A handling-systems integrator moves long steel racks between assembly lines, now by forklift. It needs a low-profile automated guided vehicle that drives under a standing rack, lifts it on two lengthwise rails, carries it and sets it down. It builds 20 a year for its own installations.

Aisles are narrow, so the vehicle must travel lengthwise, turn on the spot and creep sideways into stations that people are kept out of. It must know that a rack is on before it moves off. If power fails the rack must stay up, and the vehicle must still be towable. Floors are indoor and dry, without steps. The vehicle falls under ISO 3691-4.

The maker has a general fabrication and machine shop, with outside suppliers for casting, moulding, printing, forging, gears, heat treatment, coating and electronics.

| Need | Target or limit |
|---|---|
| Payload with rack | 3,500 kg, spread along the runners; centre of gravity up to 100 mm off centre |
| Rack runners (given) | two, flat, 160 x 3,600 mm, 696 mm between centres, underside 510 mm above floor |
| Opening between rack legs (given) | 1,000 mm; keep 40 mm free each side |
| Runner length supported | at least 3,300 mm |
| Rack feet off the floor | at least 50 mm, within 15 s |
| Vehicle length | at most 4,500 mm |
| Vehicle mass | at most 1,500 kg |
| Laden speed | at least 0.8 m/s |
| Slopes | 2%, including starting and crossing the crest |
| Floor waviness | 8 mm within half a metre, all wheels loaded |
| Duty | 8 h shift, half of it travelling, 60 lifts, one charge |
| Charging station (given) | 48 V; floor plate 18 mm high, 100 mm wide, strips 50 mm apart |

**Design reasoning**

**What 3.5 t under a 510 mm rack asks**

I size the running gear for the heaviest case allowed: 3,500 kg of load on a 1,500 kg vehicle, 5,000 kg gross. My first mass estimate was 1,200 kg; the parts as drawn add up to about 1,400 kg.

With the load 100 mm off sideways, one rail takes 0.5 + 100/696 = 64% of it, or 22 kN. If it is also 100 mm off lengthwise, the worst corner lifts about 12 kN. Climbing 2% with 2% rolling resistance takes 5,000 x 9.81 x 0.04 = 1.96 kN, and starting there at 0.25 m/s² takes 3.2 kN.

Height is the scarce thing. The rails, their lift, the wheels and the steering must all fit below 510 mm, so I put the jacks and posts in two narrow boxes along the flanks and leave the middle for wheels, battery and electrics.

**Rails and lift**

Each rail is a 120.65 x 82.55 x 6.35 tube in S355, 3,650 mm long, with its top at 481 mm when lowered. On posts 2,876 mm apart, the worst 22 kN gives about 100 MPa at mid-span and some 10 mm of sag. A sagging beam clamped to its posts would bend them, so the posts have crowned ends for it to roll on. A shoulder screw over a soft washer keeps it there.

Hydraulic cylinders would carry 12 kN easily, but under an off-centre load they rise unevenly without flow dividers, and they sink as they leak. Four separately driven jacks need four motors and software to stay level. I choose four bought worm jacks of 25 kN, tied by an H of shafts to one braked gearmotor. The Tr40 x 7 screw has a lead angle of 3.5°, below its friction angle, so the rack stays up without power.

At 8 mm/s the 100 mm stroke takes 12.5 s, with the shafts at 8/7 x 60 x 8 = 549 rpm. Lifting 38 kN needs 38,000 x 0.000875/2π = 5.3 N m without friction. At about a fifth efficiency that is some 26 N m, which is what 1.5 kW gives at that speed. The left jacks face the other way, so the left mitre box is of the reversed kind and both rails rise together.

Each hollow post runs in two dry bronze bushes in a collar under the deck. Shims and oversize holes at the jack's seat let it be shifted until its post runs free.

With one nut to a jack, a stripped thread would drop a corner of the rack. So a safety nut sits above the working nut, inside the post, and dogs keep it from turning. It carries nothing until the working nut has worn by 2 mm or strips; then a shoulder in the post comes down on it. Its 30 mm of thread is half the working nut's, good for 12.5 kN if strength goes by length. The worst corner weighs 12.2 kN with its share of rail and posts, and a stripped nut drops it 2 mm, so the jack's maker must rate the safety nut for that shock or make it of a stronger bronze, as the post has room for only a few millimetres more. The screw is 30 mm longer for it, which the post has room for, and the stroke stays whole. With the lift down and the grease nipple out, a 3 mm rod through the post's grease hole finds the end of the screw. Twice a year its depth is compared with that when new, and at 1.5 mm of wear the nuts are changed.

**Wheels that can go sideways**

Two fixed wheels steered by speed difference can't travel sideways. Four roller-rimmed wheels could, but each would put 1,250 kg on one small roller at a time. I use two steered drive wheels on the centre line, 2,660 mm apart, and four casters.

The drive wheels need grip laden and unladen. At a friction of 0.3, springs would have to press them down with 3,200/0.3 = 10.7 kN, over three quarters of the empty vehicle's weight. So each end stands on a rocker, its pivot 246 mm from the drive wheel and 164 mm from the casters. That puts 164/410 = 40% of any load on the drives, about 1,000 kg each at the limit. The casters' 40 mm trail and an off-centre load make that 800 to 1,180 kg. Even on the lighter wheel the peak pull needs a friction of only 0.23.

The lifting posts stand just 138 mm from these pivots lengthwise, so the payload hardly bends the frame. The rocker tilts ±1.5°, or 10.7 mm over 410 mm. Only the casters resist an off-centre load. As they swivel, the worst sees about 1,230 kg, against a rating of 1,500. Each has four narrow wheels that turn separately, which cuts the scrub as it swivels.

**A drive under 353 mm covers**

An upright traction motor over a 250 mm wheel would come through the covers. I lay a frameless 1.5 kW motor inside the wheel, its steel housing serving as the axle. Two gear stages, 129/17 and 90/17, give 40.2 to 1. Both have the same centre distance of 73 mm, so one countershaft beside the motor's axis serves them.

At 3,000 rpm the wheel turns at 75 rpm, or 0.98 m/s. It is rated at 130 N m and peaks at 230, so the pair pulls 2.08 kN steadily and 3.68 kN at peak. The 8 N m brakes hold 8 x 40.2/0.125 = 2.6 kN a wheel, against 1 kN of slope for the whole vehicle.

Steering uses a sealed slewing ring with outer teeth. A 400 W servo hangs beside the wheel, and with 60 to 1 and 90/18 it turns the wheel at 200 N m rated. Turning on the spot, at a friction of 0.6 and a mean scrub radius of some 25 mm, asks about 175 N m of the heaviest wheel. The range is ±92.5°, so the motor cables rise through the ring in a loop and no slip ring is needed.

**Making twenty a year**

At this volume nothing earns a mould or a die. The frame is mostly laser-cut and folded S235, MIG welded: 6.35 mm shells, 7.94 mm webs, 9.53 mm bulkheads. Slots, windows and threaded holes are placed by the cutting program. The rockers are thick S355 plate, plasma-cut and welded; the slewing ring's seat is milled afterwards, because welding pulls it. Wheel parts are turned, gears hobbed, or shaped for the internal ring, and induction hardened, gearcases milled from aluminium. The rails' end caps are printed. Jacks, mitre boxes, slewing rings, casters, gearmotors, servo drives, scanners and battery are bought.

**Battery, cables and sensing**

A shift takes about 4 h x 1.2 kW of travel, 1.2 kWh of electronics and 0.4 kWh of lifting, 6.4 kWh in all. The 48 V, 200 Ah pack holds 9.6. It rolls out sideways through a hatch and plugs itself in as it goes home. Two sprung brushes reach down to 14 mm above the floor and give 10 mm, so the 18 mm charging plate lifts them by 4.

Motor cables run in a duct on the left, signals in one on the right, which also takes the charging socket's cable. An inverted safety scanner in each nose looks through a slot. A sprung flap beside each rail stands about 7 mm proud, and the rack presses it toward an inductive sensor.

**Assembly and service**

Frame, rockers, noses and beams are welded and painted first. On each side the mitre box and shafts go in, then the collars under the deck, then jacks and posts from below; the lift's gearmotor comes last. Each running gear rises into its bay as one unit on four M12 screws. Electrics, noses, battery, hatch, covers and beams follow.

A worn tyre comes off with its rim once the wheel drive is off its plate, and the gearing stays closed. Line shafts draw out through the end plates with the nose and jack removed. For towing, two M16 screws at each end press the rocker down at its casters until the braked tyre is off the floor.

**Check against the brief**

- Payload: not shown, as the lift has almost no margin. Load and moving parts weigh about 36 kN, and guide friction brings it to an estimated 37.8 of 38 kN. The gearmotor needs about 6 to 1 instead of 5 to 1, which gives 38 x 6/5 = 45.6 kN and still has the feet 50 mm up in about 13 s. To be tested first.
- Entering the rack: met. The flaps reach 488 mm under 510. Width over the safety edges is 892 mm, leaving 54 mm each side.
- Support: met, 3,650 mm of beam.
- Feet off the floor: met, 581 − 510 = 71 mm, about 61 after sag, in 12.5 s as drawn and 15 with the gearing that the payload needs.
- Length: met, 4,008 mm over the nose tips.
- Mass: about 1,400 kg estimated from the parts; to be weighed.
- Speed: met, 0.98 m/s as drawn and 0.82 with the gearing that slopes need.
- Slopes: met for starting with the casters already trailing, 3.2 of 3.68 kN. Steady climbing takes 1.96 of 2.08 kN rated, too close on an assumed rolling resistance; the gearing below makes that 2.48. Swivelling all four from rest takes an estimated 2.1 kN more, 4.1 kN in all against a peak of 3.68, so starting up a 2% slope after a change of direction is missed. The wheels must be geared about 48 to 1, with teeth and shafts recalculated, which gives 3.68 x 48/40.2 = 4.39 kN at 0.82 m/s top speed and needs a friction of 0.28 on the lighter wheel. That is only 7% over an estimate, and the speed needed allows little more, so the swivelling pull must first be measured with the casters that towing needs. The crest from slope to level takes 16 of the 20.6 mm under the lowest screw heads; a ridge falling 2% both ways would take 32 and ground it. Does any of the buyer's routes cross such a ridge, or a crest with an 8 mm wave on it, which can take 24? If so, the whole frame must stand 12 mm higher on its rockers, with the screws sunk flush in the belly plate, now at 25 mm: 25 + 12 − 32 leaves 5 mm, and the flaps still pass 10 mm under the rack. The brushes then need 12 mm more reach and travel.
- Waviness: met lengthwise, 10.7 mm between drive wheel and casters. Across the vehicle, only the give of frame and tyres lets the four casters follow a twisted floor, so keeping all of them loaded is to be tested. Before that, the frame's twist over an 8 mm wave must be worked out, and the casters sprung if one lifts.
- Directions: met, with ±92.5° of steering for the 90° needed, but the scanners don't see the flanks, so sideways travel is held to 0.05 m/s. The flanks also sweep round in a turn on the spot, for which a safe speed must be set.
- Rack detection and holding without power: provided; to be tested.
- Towing: provided, but missed at one limit. With the drive wheels lifted, a full load at its off-centre limit puts up to about 1,780 kg on one caster as it swivels, over its 1,500. Casters rated well above 1,780 kg must be found for the same height and swivel circle, as the shells leave no room for a wider one; any extra scrub adds to the pull needed on slopes.
- Shift: met by calculation, 6.4 of 9.6 kWh; to be tested.
- Charging plate: met, with 4 of 10 mm of brush travel used and the brushes 50 mm apart like the strips.
- ISO 3691-4: to be assessed. Nobody may ride on the load or work under it, and the safety nuts are there to keep a stripped nut from dropping a corner of the rack beside someone's feet. That they catch a fully loaded corner is to be tested.
- Volume: met without moulds or dies.

The rockers' welds are estimated to last a million lifts with the load always off centre, which also needs proof.

**Gears and casters still to change**

None of these changes is in the model that follows. Wheel and lift gearing, safety nuts, casters and the sum of the frame's twist hold up its release; the belly's height waits for the buyer's answer.

design.py (build123d, millimetres) builds the pieces and their assembly, and ends with product, the parts list, where each made piece names the folder of its shop programs. Part 1 of 6:

FILE: design.py
"""Low-profile underride AGV for 3.5 t: two lifting beams on four screw jacks, two steered wheel drives on rockers."""
from contextlib import contextmanager
from math import acos, atan2, copysign, cos, degrees, dist, hypot, pi, radians, sin, tan

from build123d import *


# ---- Stock and standards
THIN, SHEET, LUG_T, SHELL_T, WEB_T, BULK_T, DRIVE_PLATE_T, HEAVY, CASTER_PLATE_T = 1.9, 3.04, 4.76, 6.35, 7.94, 9.53, 15.88, 19.05, 25.4  # stock gauges
PITCH = {3: 0.5, 4: 0.7, 5: 0.8, 6: 1, 8: 1.25, 10: 1.5, 12: 1.75, 16: 2}
CORE = {3: 2.5, 4: 3.3, 5: 4.2, 6: 5, 8: 6.8, 10: 8.5, 12: 10.2, 16: 14}
FREE = {3: 3.4, 4: 4.5, 5: 5.5, 6: 6.6, 8: 9, 10: 11, 12: 13.5, 16: 17.5}
COUNTERBORE = {4: 8.5, 5: 10, 6: 11, 8: 14.5, 10: 17.5, 12: 20}
COUNTERSINK = 13.44  # ISO 10642 M6
PRESS, SLIP, DOWEL_PRESS = 0.02, 0.04, 0.03  # on the diameter
CLINCH = {4: (5.4, 7.9, 2), 6: (8.7, 11, 4)}  # hole, body and height of a self-clinching nut
WASHERS = {6: (6.4, 12, 1.6), 8: (8.4, 16, 1.6)}  # ISO 7089
LEAD_IN = 0.5
EDGE_BREAK, FINGER_HOLE = 0.3, 15  # on cut edges that a hand meets, and in holes that take a finger

# ---- Frame
HALF_W, BOTTOM, DECK, END_Y = 425, 25, 333, 1886
SHELL_R, DECK_EDGE = 9.5, 270
POST_X, POST_Y = 348, 1438
WALL_X, UNDER_DECK, FLOOR = HALF_W - SHELL_T, DECK - SHELL_T, BOTTOM + SHELL_T
WEB_OUT = 2 * POST_X - WALL_X  # the posts stand midway between web and wall
WEB_IN, END_IN = WEB_OUT - WEB_T, END_Y - BULK_T
BAY_Y, MID_Y = 1073, -95  # faces of the bulkheads
BAY_IN = BAY_Y - BULK_T
ARCH_Z = 61
NOSE_WINDOW = (340, 60, 272)  # width, height and level of the cable window
CABLE_HOLE = 30
WEB_CABLE_HOLES = [(1130, 230), (1810, 260)]
SIDE_CABLE_HOLE, CHARGE_CABLE_HOLE = (372, 230), (1545, 262)
SHAFT_HOLE = 50
CHARGE_WINDOW = (1529, 152, 92, 88)
CHARGE_BLOCK, CHARGE_BLOCK_AT = (44.45, 44.45, 56), (372, 160)  # brings the socket to the middle of its window
CHARGE_HOLES = [(CHARGE_BLOCK_AT[0], CHARGE_BLOCK_AT[1] + z) for z in (-14, 14)]
CHARGE_BOX_X, CHARGE_BOX_KNEE, CHARGE_BOX_TOP = 402, 1502, 205  # inside of the recess behind the window
SHACKLE_AT, SHACKLE_HOLE = (249, 305), 16  # for hoisting and towing, with the noses off
GREASE_Z = 131  # a pointed nozzle reaches the cup nipple of each worm gear
DECK_HOLE = (310, -1700, 10)
SENSOR_DROP, WEB_GLAND, SMALL_CABLE_HOLE = (310, -1370), (1350, 165), 14
ARCH = (68, 60, 8)  # width, height and corner of the ducts' openings
GUARD_HOLES, GUARD_TOP = [(1865, 66), (1865, 86)], 96

# ---- Hatch
HATCH_Y0, HATCH_Y1, HATCH_GAP = -1068, -100, 1
HATCH_Y, HATCH_L = (HATCH_Y0 + HATCH_Y1) / 2, HATCH_Y1 - HATCH_Y0 - 2 * HATCH_GAP
HINGE_X, HINGE_RISE, HINGE_SIZE, HINGE_LEAF_T = 378, 11, 60, 6
HINGE_YS = [HATCH_Y + k * 430 for k in (-1, 0, 1)]
HINGE_HOLES = [(20, -18), (20, 18)]
HATCH_OPEN = 100
STAY_PIVOT, STAY_PIN, STAY_LUG_Y, STAY_W, STAY_NOTCH = (408, 260), (375, 238), -118, 22, 10
SHOULDER_D, STAY_SLOT, STAY_SHOULDERS = 8, 8.6, {"pivot": 6, "pin": 20}  # ISO 7379
VENTS, VENT_PITCH, VENT_L, VENT_W, VENT_ANGLE = 19, 30, 54, 6, 36
VENT_Z = 293
LATCH = (-1041, 88)
LATCH_GRIP = 18
KEEPER = (HALF_W - SHEET - LATCH_GRIP + 4, LATCH[1])
LATCH_HOLES = [(y, z) for y in (-19, 19) for z in (-13, 13)]
HATCH_SWITCH, SWITCH_HOLES = (-1056, 199), [(0, -10), (0, 10)]

# ---- Strips and safety edges
STRIP_Z, STRIP_H, STRIP_T, STRIP_BEVEL, STRIP_TIP, STRIP_TAPER, STRIP_TIP_T, STRIP_TIP_H = 245, 30, 20, 3, 1942, 66, 6, 20
STRIP_HOLE, STRIP_POCKET, STRIP_SINK, SLEEVE_FLANGE_T = 10, 16, 5, 1  # the strips float on steel sleeves
CARRIER_H, CARRIER_T, CARRIER_SCREW_Z, EDGE_Z, EDGE_H, EDGE_LEAD_Z = 41.275, 3, 54, 35, 17, 37
CARRIER_HOLE = 7  # ISO 273 coarse for M6, as the rows are up to 2 m long
END_SCREWS = [1100 + k * 380 for k in range(3)]
MID_SCREWS = [-71 + k * 370 for k in range(4)]
HATCH_SCREWS = [HATCH_Y + k * 304 for k in (-1.5, -0.5, 0.5, 1.5)]
SIDE_SCREWS = [-y for y in END_SCREWS] + HATCH_SCREWS + MID_SCREWS + END_SCREWS
EDGE_LEAD_Y = 1130
EDGES = {  # side, from, to, and where the lead goes in
    "Front": (1, -END_Y, HATCH_Y0, -EDGE_LEAD_Y),
    "Hatch": (1, HATCH_Y0 + HATCH_GAP, HATCH_Y1 - HATCH_GAP, -990),
    "Rear": (1, HATCH_Y1, END_Y, EDGE_LEAD_Y),
    "Left": (-1, -END_Y, END_Y, -EDGE_LEAD_Y),
}

# ---- Covers
COVER_HALF, COVER_SEAM, PILLAR_H = 274, 0.6, 24
COVER_TOP = UNDER_DECK + PILLAR_H + THIN
END_COVER, MID_COVER = (1080, 1882), (-84, 1078)
COVER_SCREW_X, BRACKET_SCREW_XS, BRACKET_W = 250, (284, 302), 24
END_COVER_SCREWS, MID_COVER_SCREWS = (1240, 1735), (66, 928)
BRACKET_YS = [*(-y for y in END_COVER_SCREWS), *MID_COVER_SCREWS, *END_COVER_SCREWS]
END_HANDLES, MID_HANDLES = (1185, 1770), (120, 955)
HANDLE, DISH, HANDLE_T = (160, 106), (120, 72, 15), 2
HANDLE_HOLES = [(x, y) for x in (-72, 72) for y in (-44, 0, 44)]
DOME_Y = -28
AERIAL, AERIAL_SLOT, WHIP_AT = (-211, 1797), (80, 25), (-173, 1797)
AERIAL_Z, AERIAL_HOLES = 318, [(-12, 292), (12, 292)]
AERIAL_SEAT, AERIAL_THREAD, AERIAL_PITCH, AERIAL_THREAD_L = 4, 15.875, 1.058, 9  # type N jack, 5/8-24 UNEF

# ---- Noses
NOSE_TOP, SEAM_Y, CORNER_Y, TIP_Y, TIP_HALF, CREASE_Z = 338, 1888, 1950, 2004, 71, 168
SLOT_Z0, SLOT_Z1, SLOT_END_Y, NOTCH_W, NOTCH_RISE = 75, 121, 1927, 51, 14
WELD_GAP = 0.6
SLOPE_L, CHEEK_L = hypot(TIP_Y - CORNER_Y, NOSE_TOP - CREASE_Z), hypot(HALF_W - TIP_HALF, TIP_Y - CORNER_Y)
SLOPE = Plane((0, -CORNER_Y, NOSE_TOP), (1, 0, 0), (0, CREASE_Z - NOSE_TOP, TIP_Y - CORNER_Y))
CHEEKS = {s: Plane((s * HALF_W, -CORNER_Y, 0), (HALF_W - TIP_HALF, s * (TIP_Y - CORNER_Y), 0), (s * (TIP_Y - CORNER_Y), TIP_HALF - HALF_W, 0)) for s in (1, -1)}
PANEL_WINDOW = [(201, -17), (201, -90), (160, -112)]
DISPLAY_AT, DISPLAY, DISPLAY_CUT, SCREEN = (12, -64), (147, 73), (120, 56), (110, 36)
DISPLAY_HOLES = [(x, y) for x in (-67, 67) for y in (-28, 28)]
CONTROL_HOLE = 22.3  # IEC 60947-5-1
CONTROLS = {"Key switch": (-173, -62), "Reset button": (-133, -62), "Start button": (-93, -62), "Ready lamp": (181, -38), "Lift switch": (181, -77)}
STOP_AT = (124, -65)
DISPLAY_DEPTH, CONTROL_DEPTH, LAMP_BASE_T = 24, 36, 1.5
LAMP_AT, LAMP, LAMP_HOLES = (67, 264), (118, 44, 13), [(-35, 0), (35, 0)]
LAMP_TILT = degrees(atan2(NOSE_TOP - CREASE_Z, CHEEK_L))
NOSE_SCREWS = [(397, 218), (397, 104)]
SCANNER_Y, SCANNER_Z = 1934, 60
SCANNER_HOLES = [(x, z) for x in (-36, 36) for z in (135, 198)]
SCANNER_PLATE_HOLES = [(x, z) for x in (-74, 74) for z in (140, 200)]
SCANNER_SOCKET_Z, SCANNER_DATA_Z = 196, 160

# ---- Beams and load flaps
BEAM_W, BEAM_H = 120.65, 82.55
BEAM_R, BEAM_HALF, BEAM_TOP, CAP_T, ACCESS_D = 14, 1825, 481, 6, 30
BEAM_WALL, CAP_PLUG, CAP_GLUE = 6.35, 20, 0.6
BEAM_UNDER, BEAM_IN = BEAM_TOP - BEAM_H, POST_X - BEAM_W / 2
ROD_AT, ROD_D, ROD_WALL, ROD_Z, ROD_HOLE = (-366, -1768), 15.875, 2, 213, 22
FLAP_Y, FLAP_Z, FLAP_TILT, FLAP_TRAVEL, FLAP_DROP, FLAP_LIP, FLAP_GAP = -1534, 441, 5.5, 4, 23, 35, 2.5  # it passes the grommet, and its lip lies over the sensor
FLAP_OUTLINE = [(11, -30), (11, 21, 4), (-130, 35), (-277, 21, 6), (-277, -30)]
FLAP_PIN, FLAP_PIN_D, FLAP_PIN_NECK = (272, -1755), 11, 8
CRADLE_X, CRADLE_Y, CRADLE_L, CRADLE_Z, CRADLE_TOP = 238, -1741, 48, 383, 435
CRADLE_FLOOR = CRADLE_Z + SHEET
CRADLE_HOLES = [(322, CRADLE_Y + y) for y in (-13, 13)]
SENSOR, SENSOR_HOLES, SENSOR_SOCKET_Z = (20, 40, 36), [(0, -12), (0, 12)], 24
SENSOR_X = CRADLE_X + 2 * SHEET + SENSOR[0] / 2
BEAM_INLET, PLUG_KNEE, PLUG_TAIL, PLUG_RISE = (-1787, 422), 26, 16, 18
FLAP_BUSH_L, FLAP_PIN_TOP = FLAP_GAP + 2.1, 441.7
SPRING_D, SPRING_WIRE, SPRING_COILS, SPRING_FREE, SPRING_FITTED = 14, 1, 12, 74, 52.4

# ---- Lift train
PAYLOAD, STROKE, LEAD, WORM_RATIO, WORM_OFFSET = 3500, 100, 7, 8, 40
LIMIT_TRIP, OVERTRAVEL = 2, 5  # the motor's absolute encoder ends the stroke; so far beyond it come the final limit switches, and the steel
BOX, STUB_D, STUB_END, JACK_STUB_END = 90, 20, 80, 92
JACK_Z = FLOOR + HEAVY
SHAFT_Z, LINE_X = JACK_Z + BOX / 2, POST_X - WORM_OFFSET
BOX_HOLES = [(x, y) for x in (-33, 33) for y in (-33, 33)]
JACK_HOLES = [(x, y) for x in (-42, 42) for y in (-40, 40)]
GUSSET_YS = (-140, 160)  # the whole coupling lies between them
CHARGE_SEAT_Y = POST_Y + GUSSET_YS[1] - HEAVY / 2 - CHARGE_BLOCK[1]
SEAT_SCREW_X, SEAT_SINK = 22, 7
SEAT_SCREWS = [(x, y) for x in (-SEAT_SCREW_X, SEAT_SCREW_X) for y in GUSSET_YS]
SEAT_HOLE, SEAT_POCKET, SEAT_WASHER, SHIM = 15, 30, (10.5, 25, 4), (10.5, 25, 2)  # each jack is shifted and shimmed until its post runs free
GUSSET_Z = JACK_Z + SHIM[2]
COLLAR_D, COLLAR_TOP, COLLAR_FLANGE, COLLAR_PCD = 76, 361, 114, 96
POST_D, BUSH_D, BUSH_L, WIPER_D, WIPER_H, POST_TOP, POST_DOWEL = 60, 65, 30, 68, 7, 382, (21, 0)
NUT_Z, NUT_D, NUT_FLANGE, NUT_FLANGE_T, NUT_L, NUT_PCD = 146, 50, 92, 12, 60, 75
SAFETY_NUT_L, SAFETY_GAP = 30, 2  # the post's shoulder comes down on the safety nut if the working nut strips, or wears by the gap
POST_Z, POST_FOOT, POST_FOOT_D, POST_GROUND = NUT_Z + NUT_FLANGE_T, 10, 100, POST_D - 0.08  # the chrome adds 0.02
LIMIT_ZS = POST_Z - LIMIT_TRIP, POST_Z + POST_FOOT + STROKE + LIMIT_TRIP  # the switches see the rim of a post's foot, which no load bends
LIMIT_D, LIMIT_L, LIMIT_GAP, LIMIT_SLOT = 12, 50, 2, (19, 34, 3)  # the web's slots keep their inner nuts from turning
LIMIT_HOLES = [(POST_Y, sum(LIMIT_ZS) / 2 + z) for z in (-22, 22)]
SOCKET_Z, SOCKET_PLAY = COLLAR_TOP + OVERTRAVEL, 4  # play on the diameter, for the posts' spacing as welded
CROWN_R = 200  # the sagging beam rolls on the crowned posts, and doesn't bend them
POST_SHOULDER, POST_SPOT, POST_BUFFER_T = (16, 25), (17, 3), 6  # a shoulder screw keeps the beam on, over a soft washer
POST_THREAD, POST_RELIEF, POST_SCREW_FLANGE, POST_SCREW_HEAD = (12, 18), (9.4, 4), (24, 3), (17, 9)
POST_SCREW_H, GREASE_WAY, GREASE_WAY_L = POST_SHOULDER[1] + POST_SCREW_FLANGE[1] + POST_SCREW_HEAD[1], 4, 30
COLLAR_Z = POST_Z + POST_FOOT + STROKE + OVERTRAVEL
SPINDLE_TOP = NUT_Z + NUT_L + SAFETY_NUT_L + STROKE + OVERTRAVEL
POST_BORE_TOP = SPINDLE_TOP + OVERTRAVEL + 2
COUPLING_D, COUPLING_L, SHAFT_GAP = 42, 64, 2
COUPLING_Y, COUPLING_WINDOW = POST_Y - JACK_STUB_END - SHAFT_GAP / 2, (72, 60, 15)  # a key reaches both clamp screws from the wheel bay
KEY, KEY_L, KEY_SINK, KEY_AT = 6, 22, 3.5, 15  # DIN 6885 A
KEYWAY = 2.8
LINE_STUB_L, LINE_STUB_COLLAR, LINE_STUB_SPIGOT, LINE_TUBE_D, LINE_TUBE_WALL = 68, 16, 20, 31.75, 3
LINE_Y0, LINE_Y1 = STUB_END + SHAFT_GAP, POST_Y - JACK_STUB_END - SHAFT_GAP
LINE_TUBE_L = LINE_Y1 - LINE_Y0 - 2 * (LINE_STUB_L + LINE_STUB_COLLAR)
CROSS_L = LINE_X - 2 * LINE_Y0
MOTOR_Y, MOTOR_PCD, MOTOR_PILOT = 128, 100, 60
MOTOR_FOOT_HOLES = [(x, 82) for x in (-62, -38, 38, 62)]

# ---- Rockers and casters; y counts from the steering axis toward the nose
DRIVE_Y, PIVOT_Y, PIVOT_Z, ROCK = 1330, 246, 110, 1.5
CASTER_X, CASTER_Y, CASTER_H, CASTER_WHEEL, CASTER_TREAD, CASTER_TRAIL, CASTER_TOP_T = 300, 410, 135, 100, 30, 40, 10
CASTER_WHEEL_XS, CASTER_AXLE = (-57, -26, 26, 57), 20  # four narrow wheels, each free on the axle, roll round the swivel with little scrub
CASTER_ARCH = 116  # half the opening in the web, which clears their sweep
CASTER_HOLES = [(x, y) for x in (-52.5, 52.5) for y in (-40, 40)]  # EN 12532 plate
CASTER_PLATE, CASTER_PLATE_TOP = (760, 120), CASTER_H + CASTER_PLATE_T
ROCKER_HALF, ROCKER_TAIL, ROCKER_HEAD, ROCKER_CORNER = 180, -150, 300, 10
CHEEK_X, CHEEK_T, CHEEK_HOLE = 145, CASTER_PLATE_T, 52.5  # the axle lies free in the plasma-cut holes, and the welding jig holds it in place
CHEEK_Y, CHEEK_TOE, CHEEK_TOE_H, CHEEK_HAUNCH = 165, 25, 15, 35  # a tapered toe eases the end of the weld to the rocker plate
AXLE_BAR, AXLE_SEAT, AXLE_D, AXLE_PLAY, PIVOT_BORE, BUSH_FLANGE_T = 57.15, 50, 40, 0.25, 44, 2
BLOCK, BLOCK_SCREW_Y, SEAT_BAR, SEAT_L = (110, 70, 34), 39, 38.1, 120
PIVOT_X = WEB_IN - SEAT_BAR / 2
STOP_BAR, STOP_LAP = (101.6, 12.7), 19  # it laps the rocker's tail, and holds it when the drive wheel alone carries its end
TOW_Y, TOW_Z, TOW_BLOCK_L, TOW_SCREW, TOW_GAP = 430, 197, 80, (16, 70), 8  # parked, the towing screws clear the rocker's whole travel
SADDLE_AT, SADDLE_HOLES = (160, 110), [(0, -13), (0, 13)]

# ---- Steering
STEER_RANGE, STEER_MODULE, SLEW_TEETH, STEER_TEETH = 92.5, 3, 90, 18
STEER_ARM, STEER_ANGLE = STEER_MODULE * (SLEW_TEETH + STEER_TEETH) / 2, 225
PLATE_Z, SLEW_H, RACE_H, SLEW_BORE, SLEW_SPLIT, SLEW_D, SLEW_INNER_PCD, SLEW_OUTER_PCD = 236, 44, 37, 150, 206, 258, 176, 236
SLEW_RECESS, SLEW_PLAY = 2, 0.1  # each race is centred in a milled seat
PLATE_TOP = PLATE_Z + DRIVE_PLATE_T
SLEW_Z = PLATE_TOP - SLEW_RECESS
SLEW_TOP = SLEW_Z + SLEW_H
ROCKER_Z = SLEW_TOP - SLEW_RECESS
ROCKER_TOP = ROCKER_Z + HEAVY
STEER_PILOT, STEER_PCD, PINION_Z, PINION_W = 50, 70, 18, 30
STOP_R, STOP_PIN, STOP_SPREAD, STOP_FIXED = 160, 12, 22, 121  # the drive ends the range; the pins meet 2 degrees beyond it
SLEW_SINK, SWITCH_SINK, STEER_SINK = 9, 6, 7
WHEEL_WINDOW, CABLE_SLOT, TIE_POST = (88, 128), (76, 36), (-58, 27)
LEG_SCREWS, LEG_SINK = [(x, y) for x in (86, -89) for y in (-46, 46)], 8.3
PLATE_TOOLING, ROCKER_TOOLING = [(92, 92), (-15, -125), (-125, -15)], [(x, y) for x in (-120, 120) for y in (-110, 200)]  # hold the plates on the mill

# ---- Wheel drive; z runs along the axle from the middle of the tyre, y is up
WHEEL_D, WHEEL_W, RIM_D, CORE_D, CORE_NOSE, CORE_LIP, CORE_END = 250, 80, 220, 210, 174, 218, 64
RIM_BORE, RIM_FLANGE_ZS, RIM_PCD, RIM_PLAY = 175, (-32, -24), 191, 0.12  # the rim unbolts, and comes off over the end shield with its tyre
AXLE_Z = WHEEL_D / 2
LEG_H = PLATE_Z - AXLE_Z
PINION_TEETH, GEAR_TEETH, RING_TEETH, FAST_MODULE, SLOW_MODULE, BACKLASH = 17, 129, 90, 1, 2, 0.08
COUNTER_X = FAST_MODULE * (PINION_TEETH + GEAR_TEETH) / 2
BEARINGS = {"NJ202": (15, 35, 11), "NJ204": (20, 47, 14), "6204": (20, 47, 14), "61826": (130, 165, 18)}
SEATS = {size: d - PRESS for size, (_, d, _) in BEARINGS.items()}  # N7; the floating bearing of each shaft has H7
WHEEL_BEARING_ZS, ROTOR_BEARING_ZS, COUNTER_BEARING_ZS = (-32, 14), (-89, 40), (71, 105)
WHEEL_SEAL, SEAL_LEAD_IN = (140, 165, 12), (136, 5)  # radial shaft seal, DIN 3760 form A; a cone of 22 degrees opens its lip
CORE_FACE, LAND_END = -49, -51.5
END_FLOAT = 0.25  # of each shaft's bearings between their shoulders
RETAINER_Z, RETAINER_NIP = WHEEL_BEARING_ZS[1] + BEARINGS["61826"][2], 0.1  # the retainer clamps the inner rings and their spacer
STATOR_D, STATOR_L, STATOR_END, ROTOR_BORE, LEAD_Z = 115, 64, 20, 30, -63
ROTOR_L, ROTOR_END, SHAFT_END = 56, STATOR_END - 2, ROTOR_BEARING_ZS[0] - 1
MAGNET, HOLDER, HOLDER_SPIGOT = (6, 3), (16, 8), (8, 6)  # brass keeps the encoder's magnet away from the steel shaft
SHIELD_Z, HOUSING_Z, CASE_Z, POCKET_Z, LID_Z, BRAKE_Z = -100, -78, 68, 85, 104, 120
HOUSING_R, SHIELD_PCD, CASE_PCD, CASE_SPIGOT, BRAKE_PCD, ENCODER_PCD, RETAINER_PCD = 73, 131, 76, 50, 90, 50, 118
SHIELD_SPIGOT, SHIELD_TOP, LEG_SPACER_D = STATOR_D - 0.1, 64, 22
CASE_DOWEL, SHIELD_DOWEL = (-CASE_PCD / 2, 0), (0, -SHIELD_PCD / 2)  # they clock both legs to the housing
RING_D, RING_ZS, SLOW_PINION_ZS, FAST_PINION_ZS, GEAR_ZS, GEAR_BORE = 200, (40, 58), (39, 59), (86, 102), (87, 101), 18
GEAR_KEY_L, GEAR_KEY_Z, BRAKE_KEY, BRAKE_KEY_L, BRAKE_KEY_Z, BRAKE_SHAFT, BRAKE_H = 16, 95, 4, 12, 133, 12, 40
LID_SCREWS = [(-50, -32), (-50, 32), (30, -74), (30, 74), (127, -54), (127, 54)]
BEARING_LIP, CASE_SINK, LID_RELIEF, LID_SEAL, RING_PRESS = 41, 8.5, 30, 22, 0.09
LID_SEAT = COUNTER_BEARING_ZS[1] + BEARINGS["NJ202"][2] + END_FLOAT - LID_Z
RING_DOWEL_L, RING_NOTCH, RING_NOTCH_R, RING_NOTCH_DEPTH = 12, 6.1, 97.5, 13  # the ring gear is shrunk in, and its open notches drop over two dowels
LEAD_HOLE, MOTOR_SOCKET_H, MOTOR_SOCKET_SPIGOT = 20, 10, 8
GEAR_ACCESS_D, GEAR_ACCESS_PCD = 16, 89  # a key reaches the gearcase's screws through the gear
CASE_NIPPLE, LID_NIPPLE, NIPPLE_THREAD = (-80, 0), (COUNTER_X, 45), 9  # EP grease, NLGI 1, for the slow and the fast mesh
GEAR_POCKET, SCREW_POCKET, LEG_THREAD = FAST_MODULE * (GEAR_TEETH + 2) + 5, CASE_PCD + 18, 28
LID_DOWELS, LID_SLOT, LID_SLOT_DEPTH = [(-12, -68), (-12, 68)], (8, 6 + SLIP), 10  # the first locates the lid in a hole, the second clocks it in a slot

# ---- Electrics
BATTERY, BATTERY_X, BATTERY_HANDLE_Y = (560, 870, 190), 70, 150
BATTERY_BACK, BAY_HALF = BATTERY_X - BATTERY[0] / 2, HATCH_Y + BAY_IN
BATTERY_SCREWS = [(x, y) for x in (-240, 240) for y in (-390, 390)]
TRAY_Z, TRAY_PLAY, TRAY_LEAD_IN, TRAY_WINDOW, TRAY_LIP = 120, 1.5, (20, 8), (400, 680, 40), 36  # the bulkheads guide the tray's edges
TRAY_TOP = TRAY_Z + LUG_T
ROLLER_D, ROLLER_W, ROLLER_STUD, ROLLER_STUD_L, ROLLER_HOLE = 19, 11, 8, 21, 8.1  # track roller KR 19
ROLLERS = [(-185 + k * 140, TRAY_Z - ROLLER_D / 2) for k in range(5)]
RAIL, RAIL_L, RAIL_Z, RAIL_END = (38.1, 15.875), 350, 142, 385  # the rails hold the tray down, and its lip is screwed home against their ends
RAIL_Y = BAY_HALF - RAIL[0] / 2
PLUNGER_X, PLUNGER_PIN, PLUNGER_LIFT = 335, 8, 9
TRAY_OUT = 280  # the plunger stops the tray here, until it is lifted to let it roll onto a trolley
TRAY_STOP = (PLUNGER_X - TRAY_OUT - 10.5, -RAIL_Y)
DOCK_AT, DOCK, DOCK_FLANGE, DOCK_HOLES = (BATTERY_BACK - 23, 240), (44, 100, 140), (54, 144, 8), [(0, -63), (0, 63)]
DOCK_PLUG, DOCK_PLUG_Y = (56, 80, 20), MID_Y - 100
DOCK_TERMINALS, DOCK_PITCH = {"load": 23, "socket": -21, "shoe": -44}, 16
DOCK_SOCKETS = {"signals": (46, "pluggable 3.81 6"), "pilot": (1, "pluggable 3.81 2")}
FAN_Z, FAN_HOLE, FAN_HOLES = 235, 114, [(x, z) for x in (-52.5, 52.5) for z in (-52.5, 52.5)]
STRAP_AT = (140, 60)
SOUNDER, SOUNDER_HOLES = (80, 44, 30), [hole for hole in FAN_HOLES if hole[1] > 0]
DUCT_X, DUCT_W, DUCT_H, DUCT_L, DUCT_HOLES = 226, 64, 38, 1040, [(0, -420), (0, 420)]
# The shoe runs lengthwise onto a floor plate 100 wide and 18 high, in the lane between tyres and casters, where nothing else hangs under the belly
SHOE_AT, SHOE_HOLES, SHOE_POLES = (-138, 760), [(x, y) for x in (-40, 40) for y in (-76, 76)], [(-25, 0), (25, 0)]
SHOE_BOSS, SHOE_FLANGE, SHOE_FLANGE_T, SHOE_H, SHOE_TERMINAL_Z = (96, 124), (104, 176), 10, 32, 22
BRUSH, BRUSH_Z, BRUSH_TRAVEL, BRUSH_RAMP, BRUSH_RIM = (30, 100), 14, 10, (20, 8), (2, 8, 3)  # the rim's width, level and thickness
PANEL_Y, PANEL_Z, PANEL = 590, 205, (900, 220)
PANEL_HOLES = [(x, y) for x in (-438, 438) for y in (-98, 98)]
PANEL_X = WEB_IN - PILLAR_H - SHEET
EAR_T, MOUNT_H = 3, 6.5
BOARD, BOARD_AT, BOARD_T, STANDOFF_H = (160, 100), (330, 20), 1.6, 12
BOARD_HOLES = [(x, y) for x in (-75, 0, 75) for y in (-45, 45)]
SENSED = {"right load sensor": "LOAD_R", "left load sensor": "LOAD_L", "front zero switch": "ZERO_F"}
SENSOR_INPUTS = ["LOAD_R", "LOAD_L", "SPARE_1", "SPARE_2", "ZERO_F"]
BOARD_PLUG_AT = {"J1": (-62, -32), "J2": (-62, 32), "J3": (54, -31), "J4": (17, -31), "J5": (-16, -31)}
BOARD_PLUGS = {  # the net on each pin
    "J1": ["VIN", "GND"],
    "J2": ["CANH", "CANL", "GND"],
    "J3": [net for signal in SENSOR_INPUTS for net in ("+24V", "GND", signal)] + ["+24V", "SOUNDER"],
    "J4": ["+24V", "LAMP_L", "+24V", "LAMP_R", "+24V", "READY", "+24V", "KEY", "RESET", "START", "RAISE", "LOWER", "+24V", "GND", "CANH", "CANL"],
    "J5": ["+24V", "LAMP_L", "+24V", "LAMP_R", "+24V", "FAN", "+24V", "GND", "ZERO_R"],
}
SOCKETS = {  # the mouth, across and high
    "RJ45": (14, 13.5), "SB175": (55, 26), "Powerpole 3": (24.2, 8.4), "Micro-Fit 2x1": (4.4, 7.4), "Micro-Fit 2x2": (7.4, 7.4), "Mini-Fit 2x2": (10.2, 10.2),
    "pluggable 3.81 2": (9, 11.5), "pluggable 3.81 4": (16.6, 11.5), "pluggable 3.81 6": (24.2, 11.5), "pluggable 3.81 8": (31.8, 11.5),
}
STEER_SOCKETS, ENCODER_SOCKET, BRAKE_SOCKET = {"Mini-Fit 2x2": -110, "Micro-Fit 2x2": -155}, 10, (135, 30)
MOUTH = 3  # a socket is drawn down to its contact carrier
TERMINAL_PITCH, SOCKET_RISE = 8, 8
UNITS = {  # case, then each socket's place and kind; a number is a terminal block of so many ways
    "Fuse holder": ((90, 50, 36), {"in": (-30, 8, 1), "out": (30, 8, 1), "aux": (-8, -14, 1)}),
    "Contactor": ((76, 64, 56), {"in": (-24, 10, 1), "out": (24, 10, 1), "coil": (-10, -20, "pluggable 3.81 4")}),
    "Converter": ((130, 70, 42), {"in": (40, 15, 2), "out": (-40, -15, 2)}),
    "Fuse block": ((170, 70, 34), {"plus": (55, 20, 1), "minus": (-20, 20, 1), "aux": (-65, 20, 1), **{k: (k * 32 - 64, -20, 2) for k in range(5)}}),
    "Servo drive": ((92, 150, 45), {"dc": (-26, -20, 2), "motor": (-22, -58, 3), "feedback": (8, -58, "Micro-Fit 2x2"), "encoder": (30, -58, "Micro-Fit 2x2"),
                                    "bus in": (-18, 55, "RJ45"), "bus out": (18, 55, "RJ45"),
                                    "logic in": (-24, 35, "pluggable 3.81 4"), "logic out": (24, 35, "pluggable 3.81 4")}),
    "Computer": ((150, 110, 52), {"dc": (-55, -38, "pluggable 3.81 2"), "can": (55, -38, "pluggable 3.81 4"), "wlan": (-45, 35, "RJ45"),
        "bus": (45, 35, "RJ45"), "rear scan": (-30, -38, "RJ45"), "front scan": (-4, -38, "RJ45"), "battery": (25, -38, "pluggable 3.81 4")}),
    "Safety controller": ((230, 110, 60), {"dc": (-58, 0, "pluggable 3.81 2"), "coil": (-30, 0, "pluggable 3.81 4"), "sto": (0, 0, "pluggable 3.81 4"),
                                           "bus in": (-50, 35, "RJ45"), "bus out": (0, 35, "RJ45"),
                                           "rear scanner": (-48, -38, "pluggable 3.81 8"), "rear stop": (-8, -38, "pluggable 3.81 6"),
                                           "edges": (86, 0, "pluggable 3.81 6"),
                                           "front scanner": (46, -38, "pluggable 3.81 8"), "front stop": (88, -38, "pluggable 3.81 8"),
                                           "limits": (44, 0, "pluggable 3.81 6"), "lift brake": (98, 35, "pluggable 3.81 2"),
                                           "front brake": (-104, 35, "pluggable 3.81 2"), "rear brake": (-82, 35, "pluggable 3.81 2"),
                                           "front wheel": (-104, 0, "Micro-Fit 2x2"), "rear wheel": (-82, 0, "Micro-Fit 2x2"),
                                           "front steering": (-104, -38, "Micro-Fit 2x2"), "rear steering": (-82, -38, "Micro-Fit 2x2")}),
    "Wireless client": ((120, 60, 32), {"dc": (15, -15, "pluggable 3.81 2"), "lan": (42, 10, "RJ45"), "rear": (-48, 12, "SMA"), "dome": (-24, 12, "SMA"),
        "front": (0, 12, "SMA")}),
}
DRIVE_NAMES = ["lift", "rear steering", "rear wheel", "front steering", "front wheel"]
POWER_UNITS = {"main fuse": ("Fuse holder", -290, 55), "contactor": ("Contactor", -165, 55), "converter": ("Converter", -355, -52),
               "48 V block": ("Fuse block", -185, -52), **{f"{name} drive": ("Servo drive", k * 104 - 40, 5) for k, name in enumerate(DRIVE_NAMES)}}
PLATE_TIES = {"power": {"fuse tie": (-415, 35, 18)}, "control": {f"control tie {k}": (x, -85, 6) for k, x in enumerate((-195, -60, 75, 210), 1)}}
CONTROL_UNITS = {"wireless": ("Wireless client", -335, 55), "24 V block": ("Fuse block", -335, -52), "computer": ("Computer", -130, 20),
    "safety": ("Safety controller", 80, 20)}


# ---- Features that many pieces share
def polar(r, angle, centre=(0, 0)):
    return centre[0] + r * cos(radians(angle)), centre[1] + r * sin(radians(angle))


def circle_of(count, d, start=0, centre=(0, 0)):
    return [polar(d / 2, start + k * 360 / count, centre) for k in range(count)]


def around(centres, pattern):
    return [(cx + x, cy + y) for cx, cy in centres for x, y in pattern]


def symmetric(half):
    return half + [(-x, *rest) for x, *rest in reversed(half)]


def level(z):
    return Plane.XY.offset(z)


def side_view(x):
    return Plane.YZ.offset(x)


def front_view(y):
    return Plane.XZ.offset(-y)


def rocked(y, z, angle):
    """The height of a point of the rocker once this has tilted."""
    return PIVOT_Z + (y - PIVOT_Y) * sin(radians(angle)) + (z - PIVOT_Z) * cos(radians(angle))


def opened(x, z):
    """Where a point of the hatch lies once this is open."""
    reach = x - HINGE_X, z - DECK - HINGE_RISE
    return polar(hypot(*reach), degrees(atan2(reach[1], reach[0])) + HATCH_OPEN, (HINGE_X, DECK + HINGE_RISE))


def outline(plane, corners):
    """A polygon; a third number rounds its corner."""
    with BuildSketch(plane) as sketch:
        Polygon(*[c[:2] for c in corners], align=None)
        for x, y, r in (c for c in corners if len(c) > 2):
            fillet(sketch.vertices().sort_by_distance((x, y, 0))[0], r)
    return sketch.sketch


def folded(plane, face, t, r):
    """The section of a bent sheet: the metal lies to the left of its face, r is the inner radius."""
    ways = [atan2(b[1] - a[1], b[0] - a[0]) for a, b in zip(face, face[1:])]
    near, far = [], []
    for (x, y), a, b in zip(face, ways[:1] + ways, ways + ways[-1:]):
        turn = (b - a + pi) % (2 * pi) - pi
        other = polar(t / cos(turn / 2), degrees(a + turn / 2) + 90, (x, y))
        near.append((x, y, r + t * (turn > 0)) if turn else (x, y))
        far.append((*other, r + t * (turn < 0)) if turn else other)
    return outline(plane, near + far[::-1])


def discs(plane, points, d):
    with BuildSketch(plane) as sketch:
        with Locations(*points):
            Circle(d / 2)
    return sketch.sketch


def rectangles(plane, points, w, h, r=0):
    with BuildSketch(plane) as sketch:
        with Locations(*points):
            RectangleRounded(w, h, r) if r else Rectangle(w, h)
    return sketch.sketch


def slots(plane, points, length, width, angle=0):
    with BuildSketch(plane) as sketch:
        with Locations(*points):
            SlotOverall(length, width, rotation=angle)
    return sketch.sketch


def hexagon(plane, across):
    with BuildSketch(plane) as sketch:
        RegularPolygon(across / 2, 6, major_radius=False)
    return sketch.sketch


def teeth(plane, module, count, addendum=1, dedendum=1.25, backlash=BACKLASH):
    """Involute teeth of 20 degrees, the first on +x."""
    pitch = module * count / 2
    base, tip, root = pitch * cos(radians(20)), pitch + addendum * module, pitch - dedendum * module
    foot = max(base, root)

    def point(k, r, side):
        roll = acos(base / max(r, base))
        half = (pi * module / 2 - backlash) / (2 * pitch) + tan(radians(20)) - radians(20) - tan(roll) + roll
        return polar(r, k * 360 / count + side * degrees(half))

    with BuildSketch(plane) as sketch:
        with BuildLine():
            edges = []
            for k in range(count):
                for side in (-1, 1):
                    edges.append(Edge.make_three_point_arc(*(point(k, r, side) for r in (foot, (foot + tip) / 2, tip))))
                    if foot > root:
                        edges.append(Edge.make_line(point(k, root, side), point(k, foot, side)))
                edges += [Edge.make_line(point(k, tip, -1), point(k, tip, 1)), Edge.make_line(point(k, root, 1), point(k + 1, root, -1))]
            add(edges)
        make_face()
    return sketch.sketch


CENTRE = [(0, 0)]


def cut(sketch, depth):
    """Cuts into the piece behind the sketch, or in front of it if the depth is negative."""
    extrude(sketch, -depth, mode=Mode.SUBTRACT)


def drill(plane, points, d, depth):
    if points:
        cut(discs(plane, points, d), depth)


def tap_blind(plane, points, d, depth):
    drill(plane, points, d, depth)
    drill(plane, points, CORE[d], depth + 3 * PITCH[d] * (1 if depth > 0 else -1))


def counterbore(plane, points, d, depth, sink):
    drill(plane, points, FREE[d], depth)
    drill(plane, points, COUNTERBORE[d], sink)


def turn(*profile):
    """Revolves corners (diameter, z) about z; a third number chamfers its corner."""
    with BuildSketch(Plane.XZ) as sketch:
        Polygon(*[(c[0] / 2, c[1]) for c in profile], align=None)
        for d, z, size in (c for c in profile if len(c) > 2):
            chamfer(sketch.vertices().sort_by_distance((d / 2, z, 0))[0], size)
    revolve(sketch.sketch, Axis.Z)


def key_seat(d, z, length=KEY_L, width=KEY, sink=KEY_SINK):
    cut(slots(side_view(d / 2 - sink), [(0, z)], length, width, 90), -width)


def keyway(d, z0, z1, width=KEY, depth=KEYWAY):
    cut(rectangles(level(z1), [((d / 2 + depth) / 2, 0)], d / 2 + depth, width), z1 - z0)


def break_edges(piece, t, size):
    """Chamfers the cut edges on both faces of a plate, but for its small holes. A size of 0 leaves the plate as the torch does."""
    if not size:
        return
    normals = {}
    for face in piece.faces():
        for edge in face.edges():
            normals.setdefault(edge, []).append(face.normal_at(edge @ 0.5))
    square = [edge for edge, (a, *others) in normals.items() if any(abs(a.dot(b)) < 0.5 for b in others)]
    chamfer([edge for edge in square if abs(edge.length - t) > 0.01 and not (edge.is_closed and edge.length < pi * FINGER_HOLE)], size)


def mirrored(part):
    with BuildPart() as other:
        add(part)
        mirror(about=Plane.YZ, mode=Mode.REPLACE)
    return other.part


# ---- Frame
def shell(y0, y1, edge_break, deck_holes=(), lead=None, window=False):
    """Side wall and deck margin in one bend, drawn on the right."""
    inside = lambda ys: [y for y in ys if y0 < y < y1]
    with BuildPart() as piece:
        extrude(folded(front_view(y1), [(HALF_W, BOTTOM), (HALF_W, DECK), (DECK_EDGE, DECK)], SHELL_T, SHELL_R), y1 - y0)
        top, wall = level(DECK), side_view(HALF_W)
        for y in inside((-POST_Y, POST_Y)):
            drill(top, [(POST_X, y)], COLLAR_D + 0.5, SHELL_T)
            drill(top, circle_of(6, COLLAR_PCD, 0, (POST_X, y)), FREE[8], SHELL_T)
            drill(wall, [(y, GREASE_Z)], 10, SHELL_T)
        drill(top, [(x, y) for x in BRACKET_SCREW_XS for y in inside(BRACKET_YS)], FREE[6], SHELL_T)
        drill(wall, [(y, z) for y in inside(SIDE_SCREWS) for z in (STRIP_Z, CARRIER_SCREW_Z)], 6, SHELL_T)
        for x, y, d in deck_holes:
            drill(top, [(abs(x), y)], d, SHELL_T)
        if lead:
            drill(wall, [(lead, EDGE_LEAD_Z)], 10, SHELL_T)
        if window:
            cut(rectangles(wall, [CHARGE_WINDOW[:2]], *CHARGE_WINDOW[2:], 4), SHELL_T)
        break_edges(piece, SHELL_T, edge_break)
    return piece.part


def make_right_front_shell(edge_break=EDGE_BREAK):
    return shell(-END_Y, HATCH_Y0, edge_break, [DECK_HOLE, (*SENSOR_DROP, SMALL_CABLE_HOLE)], -EDGE_LEAD_Y)


def make_right_rear_shell(edge_break=EDGE_BREAK):
    return shell(HATCH_Y1, END_Y, edge_break, [(-ROD_AT[0], -ROD_AT[1], ROD_HOLE)], EDGE_LEAD_Y, window=True)


def make_left_front_shell(edge_break=EDGE_BREAK):
    # the left side is two lengths, butt welded and ground flush
    return mirrored(shell(-END_Y, HATCH_Y1, edge_break, [(*ROD_AT, ROD_HOLE)], -EDGE_LEAD_Y))


def make_left_rear_shell(edge_break=EDGE_BREAK):
    return mirrored(shell(HATCH_Y1, END_Y, edge_break))


def make_floor(edge_break=EDGE_BREAK):
    sill = HALF_W - SHEET  # the hatch shuts against it
    with BuildPart() as piece:
        top = level(FLOOR)
        extrude(outline(top, [(-WALL_X, -BAY_Y), (WALL_X, -BAY_Y), (WALL_X, HATCH_Y0 + 10), (sill, HATCH_Y0 + 10), (sill, HATCH_Y1 - 10),
            (WALL_X, HATCH_Y1 - 10),
                              (WALL_X, BAY_Y), (-WALL_X, BAY_Y)]), -SHELL_T)
        drill(top, around([(x, 0) for x in (-LINE_X, 0, LINE_X)], BOX_HOLES), FREE[8], SHELL_T)
        drill(top, MOTOR_FOOT_HOLES, 8, SHELL_T)
        drill(top, around(symmetric([(DUCT_X, -DUCT_L / 2), (DUCT_X, DUCT_L / 2)]), DUCT_HOLES), 5, SHELL_T)
        drill(top, around([SHOE_AT], SHOE_HOLES), 6, SHELL_T)
        cut(rectangles(top, [SHOE_AT], SHOE_BOSS[0] + 1, SHOE_BOSS[1] + 1, 8), SHELL_T)
        break_edges(piece, SHELL_T, edge_break)
    return piece.part


def make_deck_plate():
    edge, back = HINGE_X - HATCH_GAP, MID_COVER[0] + 8
    with BuildPart() as piece:
        extrude(outline(level(DECK), [(-DECK_EDGE, -END_COVER[0] - 8), (DECK_EDGE, -END_COVER[0] - 8), (DECK_EDGE, HATCH_Y0), (edge, HATCH_Y0),
            (edge, HATCH_Y1), (DECK_EDGE, HATCH_Y1),
                                      (DECK_EDGE, back), (-DECK_EDGE, back)]), -SHELL_T)
        drill(level(DECK), [(HINGE_X - x, at + y) for at in HINGE_YS for x, y in HINGE_HOLES], 6, SHELL_T)
    return piece.part


def arch_corners(grow=0):
    half, height, r = ARCH[0] / 2 + grow, FLOOR + ARCH[1] + grow, ARCH[2] + grow
    return [(DUCT_X - half, FLOOR), (DUCT_X - half, height, r), (DUCT_X + half, height, r), (DUCT_X + half, FLOOR)]


def bulkhead():
    face = front_view(0)
    with BuildPart() as piece:
        extrude(outline(face, symmetric([*arch_corners(), (WALL_X, FLOOR), (WALL_X, UNDER_DECK, SHELL_R + 1)])), -BULK_T)
        drill(face, [(-LINE_X, SHAFT_Z), (LINE_X, SHAFT_Z)], SHAFT_HOLE, BULK_T)
        drill(face, [(0, FAN_Z)], FAN_HOLE, BULK_T)
        drill(face, ROLLERS, ROLLER_HOLE, BULK_T)
    return piece.part


def make_middle_bulkhead():
    with BuildPart() as piece:
        add(bulkhead())
        drill(front_view(0), [STAY_PIN, *around([DOCK_AT], DOCK_HOLES)], 6, BULK_T)
        cut(rectangles(front_view(0), [DOCK_AT], DOCK[0] + 1, DOCK[1] + 1, 5), BULK_T)
    return piece.part


def make_bulkhead():
    face = front_view(0)
    with BuildPart() as piece:
        add(bulkhead())
        drill(face, [SIDE_CABLE_HOLE], CABLE_HOLE, BULK_T)
        drill(face, around([(0, FAN_Z)], FAN_HOLES) + around([(HALF_W - 27, HATCH_SWITCH[1])], SWITCH_HOLES), 4, BULK_T)
        drill(face, [STRAP_AT], 6, BULK_T)
        drill(face, [KEEPER], 8, BULK_T)
    return piece.part

def make_end_plate(edge_break=EDGE_BREAK):
    face = front_view(-END_Y)
    width, height, z = NOSE_WINDOW
    with BuildPart() as piece:
        extrude(outline(face, symmetric([(WEB_IN, ARCH_Z), (WEB_IN, BOTTOM), (WALL_X, BOTTOM), (WALL_X, UNDER_DECK, SHELL_R + 1), (DECK_EDGE, UNDER_DECK),
            (DECK_EDGE, DECK)])), -BULK_T)
        cut(rectangles(face, [(0, z)], width, height, 15), BULK_T)
        cut(rectangles(face, [(0, SCANNER_Z + 102)], 112, 112, 5), BULK_T)
        drill(face, [(-LINE_X, SHAFT_Z), (LINE_X, SHAFT_Z)], SHAFT_HOLE, BULK_T)  # the line shafts are drawn out through these
        drill(face, symmetric(NOSE_SCREWS), 8, BULK_T)
        drill(face, symmetric([SHACKLE_AT]), SHACKLE_HOLE, BULK_T)
        drill(face, SCANNER_PLATE_HOLES + around([(-AERIAL[0], 0)], AERIAL_HOLES), 5, BULK_T)
        break_edges(piece, BULK_T, edge_break)
    return piece.part


def bracket_notches(ys):
    cut(rectangles(side_view(WEB_T), [(y, UNDER_DECK) for y in ys], BRACKET_W + 2, 2 * SHELL_T + 2), WEB_T)


def make_bay_web(edge_break=EDGE_BREAK):
    face = side_view(WEB_T)
    y0, y1 = DRIVE_Y + CASTER_Y - CASTER_ARCH, DRIVE_Y + CASTER_Y + CASTER_ARCH
    stop = rocked(CASTER_Y + CASTER_PLATE[1] / 2, CASTER_PLATE_TOP, ROCK)  # the caster plate ends its travel on the arch
    with BuildPart() as piece:
        extrude(outline(face, [(BAY_Y, BOTTOM), (y0, BOTTOM), (y0, stop, 20), (y1, stop, 20), (y1, BOTTOM), (END_IN, BOTTOM), (END_IN, UNDER_DECK),
            (BAY_Y, UNDER_DECK)]), -WEB_T)
        bracket_notches(END_COVER_SCREWS)
        drill(face, [*WEB_CABLE_HOLES, CHARGE_CABLE_HOLE], CABLE_HOLE, WEB_T)
        drill(face, [WEB_GLAND], 12, WEB_T)
        drill(face, GUARD_HOLES + LIMIT_HOLES, 5, WEB_T)
        cut(rectangles(face, [(COUPLING_Y, SHAFT_Z)], *COUPLING_WINDOW), WEB_T)
        cut(rectangles(face, [(POST_Y, z) for z in LIMIT_ZS], *LIMIT_SLOT), WEB_T)
        break_edges(piece, WEB_T, edge_break)
    return piece.part


def make_middle_web():
    face = side_view(WEB_T)
    with BuildPart() as piece:
        extrude(outline(face, [(MID_Y, SHAFT_Z + 70), (MOTOR_Y, SHAFT_Z + 70, 20), (MOTOR_Y, FLOOR), (BAY_IN, FLOOR), (BAY_IN, UNDER_DECK),
            (MID_Y, UNDER_DECK)]), -WEB_T)
        bracket_notches(MID_COVER_SCREWS)
        drill(face, around([(PANEL_Y, PANEL_Z)], PANEL_HOLES), 6, WEB_T)
    return piece.part


def make_battery_web():
    with BuildPart() as piece:
        extrude(outline(side_view(0), [(-BAY_IN, FLOOR), (MID_Y - BULK_T, FLOOR), (MID_Y - BULK_T, UNDER_DECK), (-BAY_IN, UNDER_DECK)]), WEB_T)
    return piece.part


def make_gusset():
    face = front_view(-HEAVY / 2)
    with BuildPart() as piece:
        extrude(outline(face, [(WEB_OUT, GUSSET_Z), (WALL_X, GUSSET_Z), (WALL_X, UNDER_DECK, SHELL_R + 4), (WEB_OUT, UNDER_DECK)]), -HEAVY)
        drill(face, [(LINE_X, SHAFT_Z)], COUPLING_D + 6, HEAVY)
        tap_blind(level(GUSSET_Z), [(POST_X - SEAT_SCREW_X, 0), (POST_X + SEAT_SCREW_X, 0)], 10, -18.5)
    return piece.part


def make_socket_block():
    width, depth, height = CHARGE_BLOCK
    with BuildPart() as piece:
        extrude(rectangles(front_view(0), [CHARGE_BLOCK_AT], width, height), -depth)
        tap_blind(front_view(0), CHARGE_HOLES, 5, 12)
    return piece.part


def make_charge_box():
    """Lines the charging window, and keeps fingers from the jack. Its front wall slants past the jack's housing."""
    (y, z, length, height), (w, h), back, knee = CHARGE_WINDOW, SOCKETS["SB175"], CHARGE_BOX_X, CHARGE_BOX_KNEE
    y0, y1, z0, z1, relief = y - length / 2 - 2, y + length / 2, z - height / 2, CHARGE_BOX_TOP, SHEET + 0.5
    with BuildPart() as piece:
        extrude(folded(level(z0 + relief), [(WALL_X, y0), (back, knee), (back, y1), (WALL_X, y1)], SHEET, SHEET), z1 - z0 - 2 * relief)
        extrude(folded(front_view(y1 - relief), [(WALL_X, z0), (back, z0), (back, z1), (WALL_X, z1)], SHEET, SHEET), y1 - knee - 2 * relief)
        for ear in (z0 - SHEET, z1):
            extrude(outline(level(ear), [(WALL_X, y0), (WALL_X, knee + relief), (back + 5, knee + relief), (back + 5, knee - 6), (WALL_X - 4, y0)]), SHEET)
        cut(rectangles(side_view(back), [(CHARGE_SEAT_Y - h / 2 - 2, CHARGE_BLOCK_AT[1])], h + 7, w + 7, 2), SHEET)
    return piece.part


def make_pivot_seat():
    with BuildPart() as piece:
        Box(SEAT_BAR, SEAT_L, SEAT_BAR)
        drill(level(SEAT_BAR / 2), [(0, -BLOCK_SCREW_Y), (0, BLOCK_SCREW_Y)], 12, SEAT_BAR)
    return piece.part


def make_tow_block():
    with BuildPart() as piece:
        Box(SEAT_BAR, TOW_BLOCK_L, SEAT_BAR)
        drill(level(SEAT_BAR / 2), CENTRE, TOW_SCREW[0], SEAT_BAR)
    return piece.part


def make_stop_bar():
    with BuildPart() as piece:
        Box(2 * WEB_IN, *STOP_BAR)
    return piece.part


def make_battery_rail():
    with BuildPart() as piece:
        extrude(rectangles(side_view(RAIL_END), CENTRE, *RAIL), -RAIL_L)
        tap_blind(side_view(RAIL_END), CENTRE, 8, 13)
    return piece.part


def make_plunger_rail():
    with BuildPart() as piece:
        add(make_battery_rail())
        drill(level(RAIL[1] / 2), [(PLUNGER_X, 0)], 16, RAIL[1])
    return piece.part


def make_battery_tray():
    half, (run, inset), front = BAY_HALF - TRAY_PLAY, TRAY_LEAD_IN, RAIL_END + LUG_T
    with BuildPart() as piece:
        extrude(folded(Plane.XZ, [(BATTERY_BACK, TRAY_Z), (front, TRAY_Z), (front, TRAY_Z + TRAY_LIP)], LUG_T, LUG_T), half, both=True)
        for s in (-1, 1):
            cut(outline(level(TRAY_TOP), [(BATTERY_BACK, s * half), (BATTERY_BACK, s * (half - inset)), (BATTERY_BACK + run, s * half)][::s]), LUG_T)
        cut(rectangles(level(TRAY_TOP), [(BATTERY_X, 0)], *TRAY_WINDOW), LUG_T)
        drill(level(TRAY_TOP), around([(BATTERY_X, 0)], BATTERY_SCREWS), FREE[8], LUG_T)
        drill(level(TRAY_TOP), [TRAY_STOP], 8, LUG_T)
        drill(side_view(front), symmetric([(RAIL_Y, RAIL_Z)]), FREE[10], LUG_T)  # wide enough for the tray's play
    return piece.part


def make_guard_plate(edge_break=EDGE_BREAK):
    ear = GUARD_HOLES[0][0]
    with BuildPart() as piece:
        extrude(folded(front_view(ear + 10), [(-WEB_IN, GUARD_TOP), (-WEB_IN, BOTTOM), (WEB_IN, BOTTOM), (WEB_IN, GUARD_TOP)], THIN, THIN), 20)
        extrude(outline(level(BOTTOM), symmetric([(184, END_Y - 130, 10), (184, END_Y - 80), (WEB_IN - 7, ear - 15), (WEB_IN - 7, END_Y)])), THIN)
        drill(side_view(WEB_IN), GUARD_HOLES, FREE[5], 2 * WEB_IN)
        break_edges(piece, THIN, edge_break)
    return piece.part


# ---- Hatch, strips and covers
def make_hatch(edge_break=EDGE_BREAK):
    wall = side_view(HALF_W)
    with BuildPart() as piece:
        extrude(folded(front_view(HATCH_Y1 - HATCH_GAP), [(HALF_W, BOTTOM), (HALF_W, DECK), (HINGE_X + HATCH_GAP, DECK)], SHEET,
            SHELL_R + SHELL_T - SHEET), HATCH_L)
        cut(slots(wall, [(HATCH_Y + (k - VENTS // 2) * VENT_PITCH, VENT_Z) for k in range(VENTS)], VENT_L, VENT_W, VENT_ANGLE), SHEET)
        drill(level(DECK), around([(HINGE_X, y) for y in HINGE_YS], HINGE_HOLES), CLINCH[6][0], SHEET)
        drill(wall, [(y, z) for y in HATCH_SCREWS for z in (STRIP_Z, CARRIER_SCREW_Z)], CLINCH[6][0], SHEET)
        drill(wall, [LATCH], 18.5, SHEET)
        drill(wall, around([LATCH], LATCH_HOLES), FREE[3], SHEET)
        drill(wall, around([HATCH_SWITCH], SWITCH_HOLES), FREE[4], SHEET)
        drill(wall, [(EDGES["Hatch"][3], EDGE_LEAD_Z)], 10, SHEET)
        break_edges(piece, SHEET, edge_break)
    return piece.part


def make_stay_lug():
    (x, z), wall = STAY_PIVOT, HALF_W - SHEET
    with BuildPart() as piece:
        extrude(outline(front_view(0), [(wall, z - 70), (wall, z + 45), (wall - 8, z + 45), (x - 13, z + 12, 10), (x - 13, z - 12, 10),
            (wall - 8, z - 70)]), -SHELL_T)
        drill(front_view(0), [STAY_PIVOT], 6, SHELL_T)
    return piece.part


def make_hatch_stay():
    """With the hatch right up it drops, and its hooked notch takes the pin; lifting both lets it go."""
    shut, full, half = dist(STAY_PIVOT, STAY_PIN) - 4, dist(opened(*STAY_PIVOT), STAY_PIN) - (STAY_SLOT - SHOULDER_D) / 2, STAY_W / 2
    top, hook = level(LUG_T), 110
    with BuildPart() as piece:
        extrude(outline(Plane.XY, [(-half, -half, half - 1), (full + 13, -half, 8), (full + 13, half + STAY_NOTCH, 8), (full - 14, half + STAY_NOTCH, 8),
            (full - 40, half, 20), (-half, half, half - 1)]), LUG_T)
        drill(top, CENTRE, STAY_SLOT, LUG_T)
        cut(slots(top, [((shut + full) / 2, 0)], full - shut + STAY_SLOT, STAY_SLOT), LUG_T)
        cut(slots(top, [polar(STAY_NOTCH / 2, hook, (full, 0))], STAY_NOTCH + STAY_SLOT, STAY_SLOT, hook), LUG_T)
    return piece.part


def strip(y0, y1, screws):
    """A rub strip, lying on its back."""
    with BuildPart() as piece:
        extrude(rectangles(side_view(y0), [(0, STRIP_T / 2)], STRIP_H, STRIP_T), y1 - y0)
        chamfer(piece.edges().filter_by(Axis.X).group_by(Axis.Z)[-1], STRIP_BEVEL)
        drill(level(STRIP_T), [(y, 0) for y in screws], STRIP_HOLE, STRIP_T)
        drill(level(STRIP_T), [(y, 0) for y in screws], STRIP_POCKET, STRIP_SINK)
    return piece.part


def make_end_strip():
    knee = STRIP_TIP - STRIP_TAPER
    with BuildPart() as piece:
        add(strip(-HATCH_Y0, STRIP_TIP, END_SCREWS))
        cut(outline(front_view(-STRIP_H / 2), [(knee, STRIP_T), (STRIP_TIP, STRIP_TIP_T), (STRIP_TIP, STRIP_T)]), STRIP_H)
        for s in (-1, 1):
            cut(outline(level(STRIP_T), [(knee, s * STRIP_H / 2), (STRIP_TIP, s * STRIP_TIP_H / 2), (STRIP_TIP, s * STRIP_H / 2)][::s]), STRIP_T)
    return piece.part


def make_hatch_strip():
    return strip(HATCH_Y0 + HATCH_GAP, HATCH_Y1 - HATCH_GAP, HATCH_SCREWS)


def make_middle_strip():
    return strip(HATCH_Y1, -HATCH_Y0 - HATCH_GAP, MID_SCREWS)


def carrier(name):
    _, y0, y1, lead = EDGES[name]
    with BuildPart() as piece:
        extrude(rectangles(front_view(y1), [(0, BOTTOM + CARRIER_H / 2)], CARRIER_T, CARRIER_H), y1 - y0)
        drill(side_view(CARRIER_T / 2), [(y, CARRIER_SCREW_Z) for y in SIDE_SCREWS if y0 < y < y1], CARRIER_HOLE, CARRIER_T)
        drill(side_view(CARRIER_T / 2), [(lead, EDGE_LEAD_Z)], 10, CARRIER_T)
    return piece.part


def make_front_carrier():
    return carrier("Front")


def make_hatch_carrier():
    return carrier("Hatch")


def make_rear_carrier():
    return carrier("Rear")
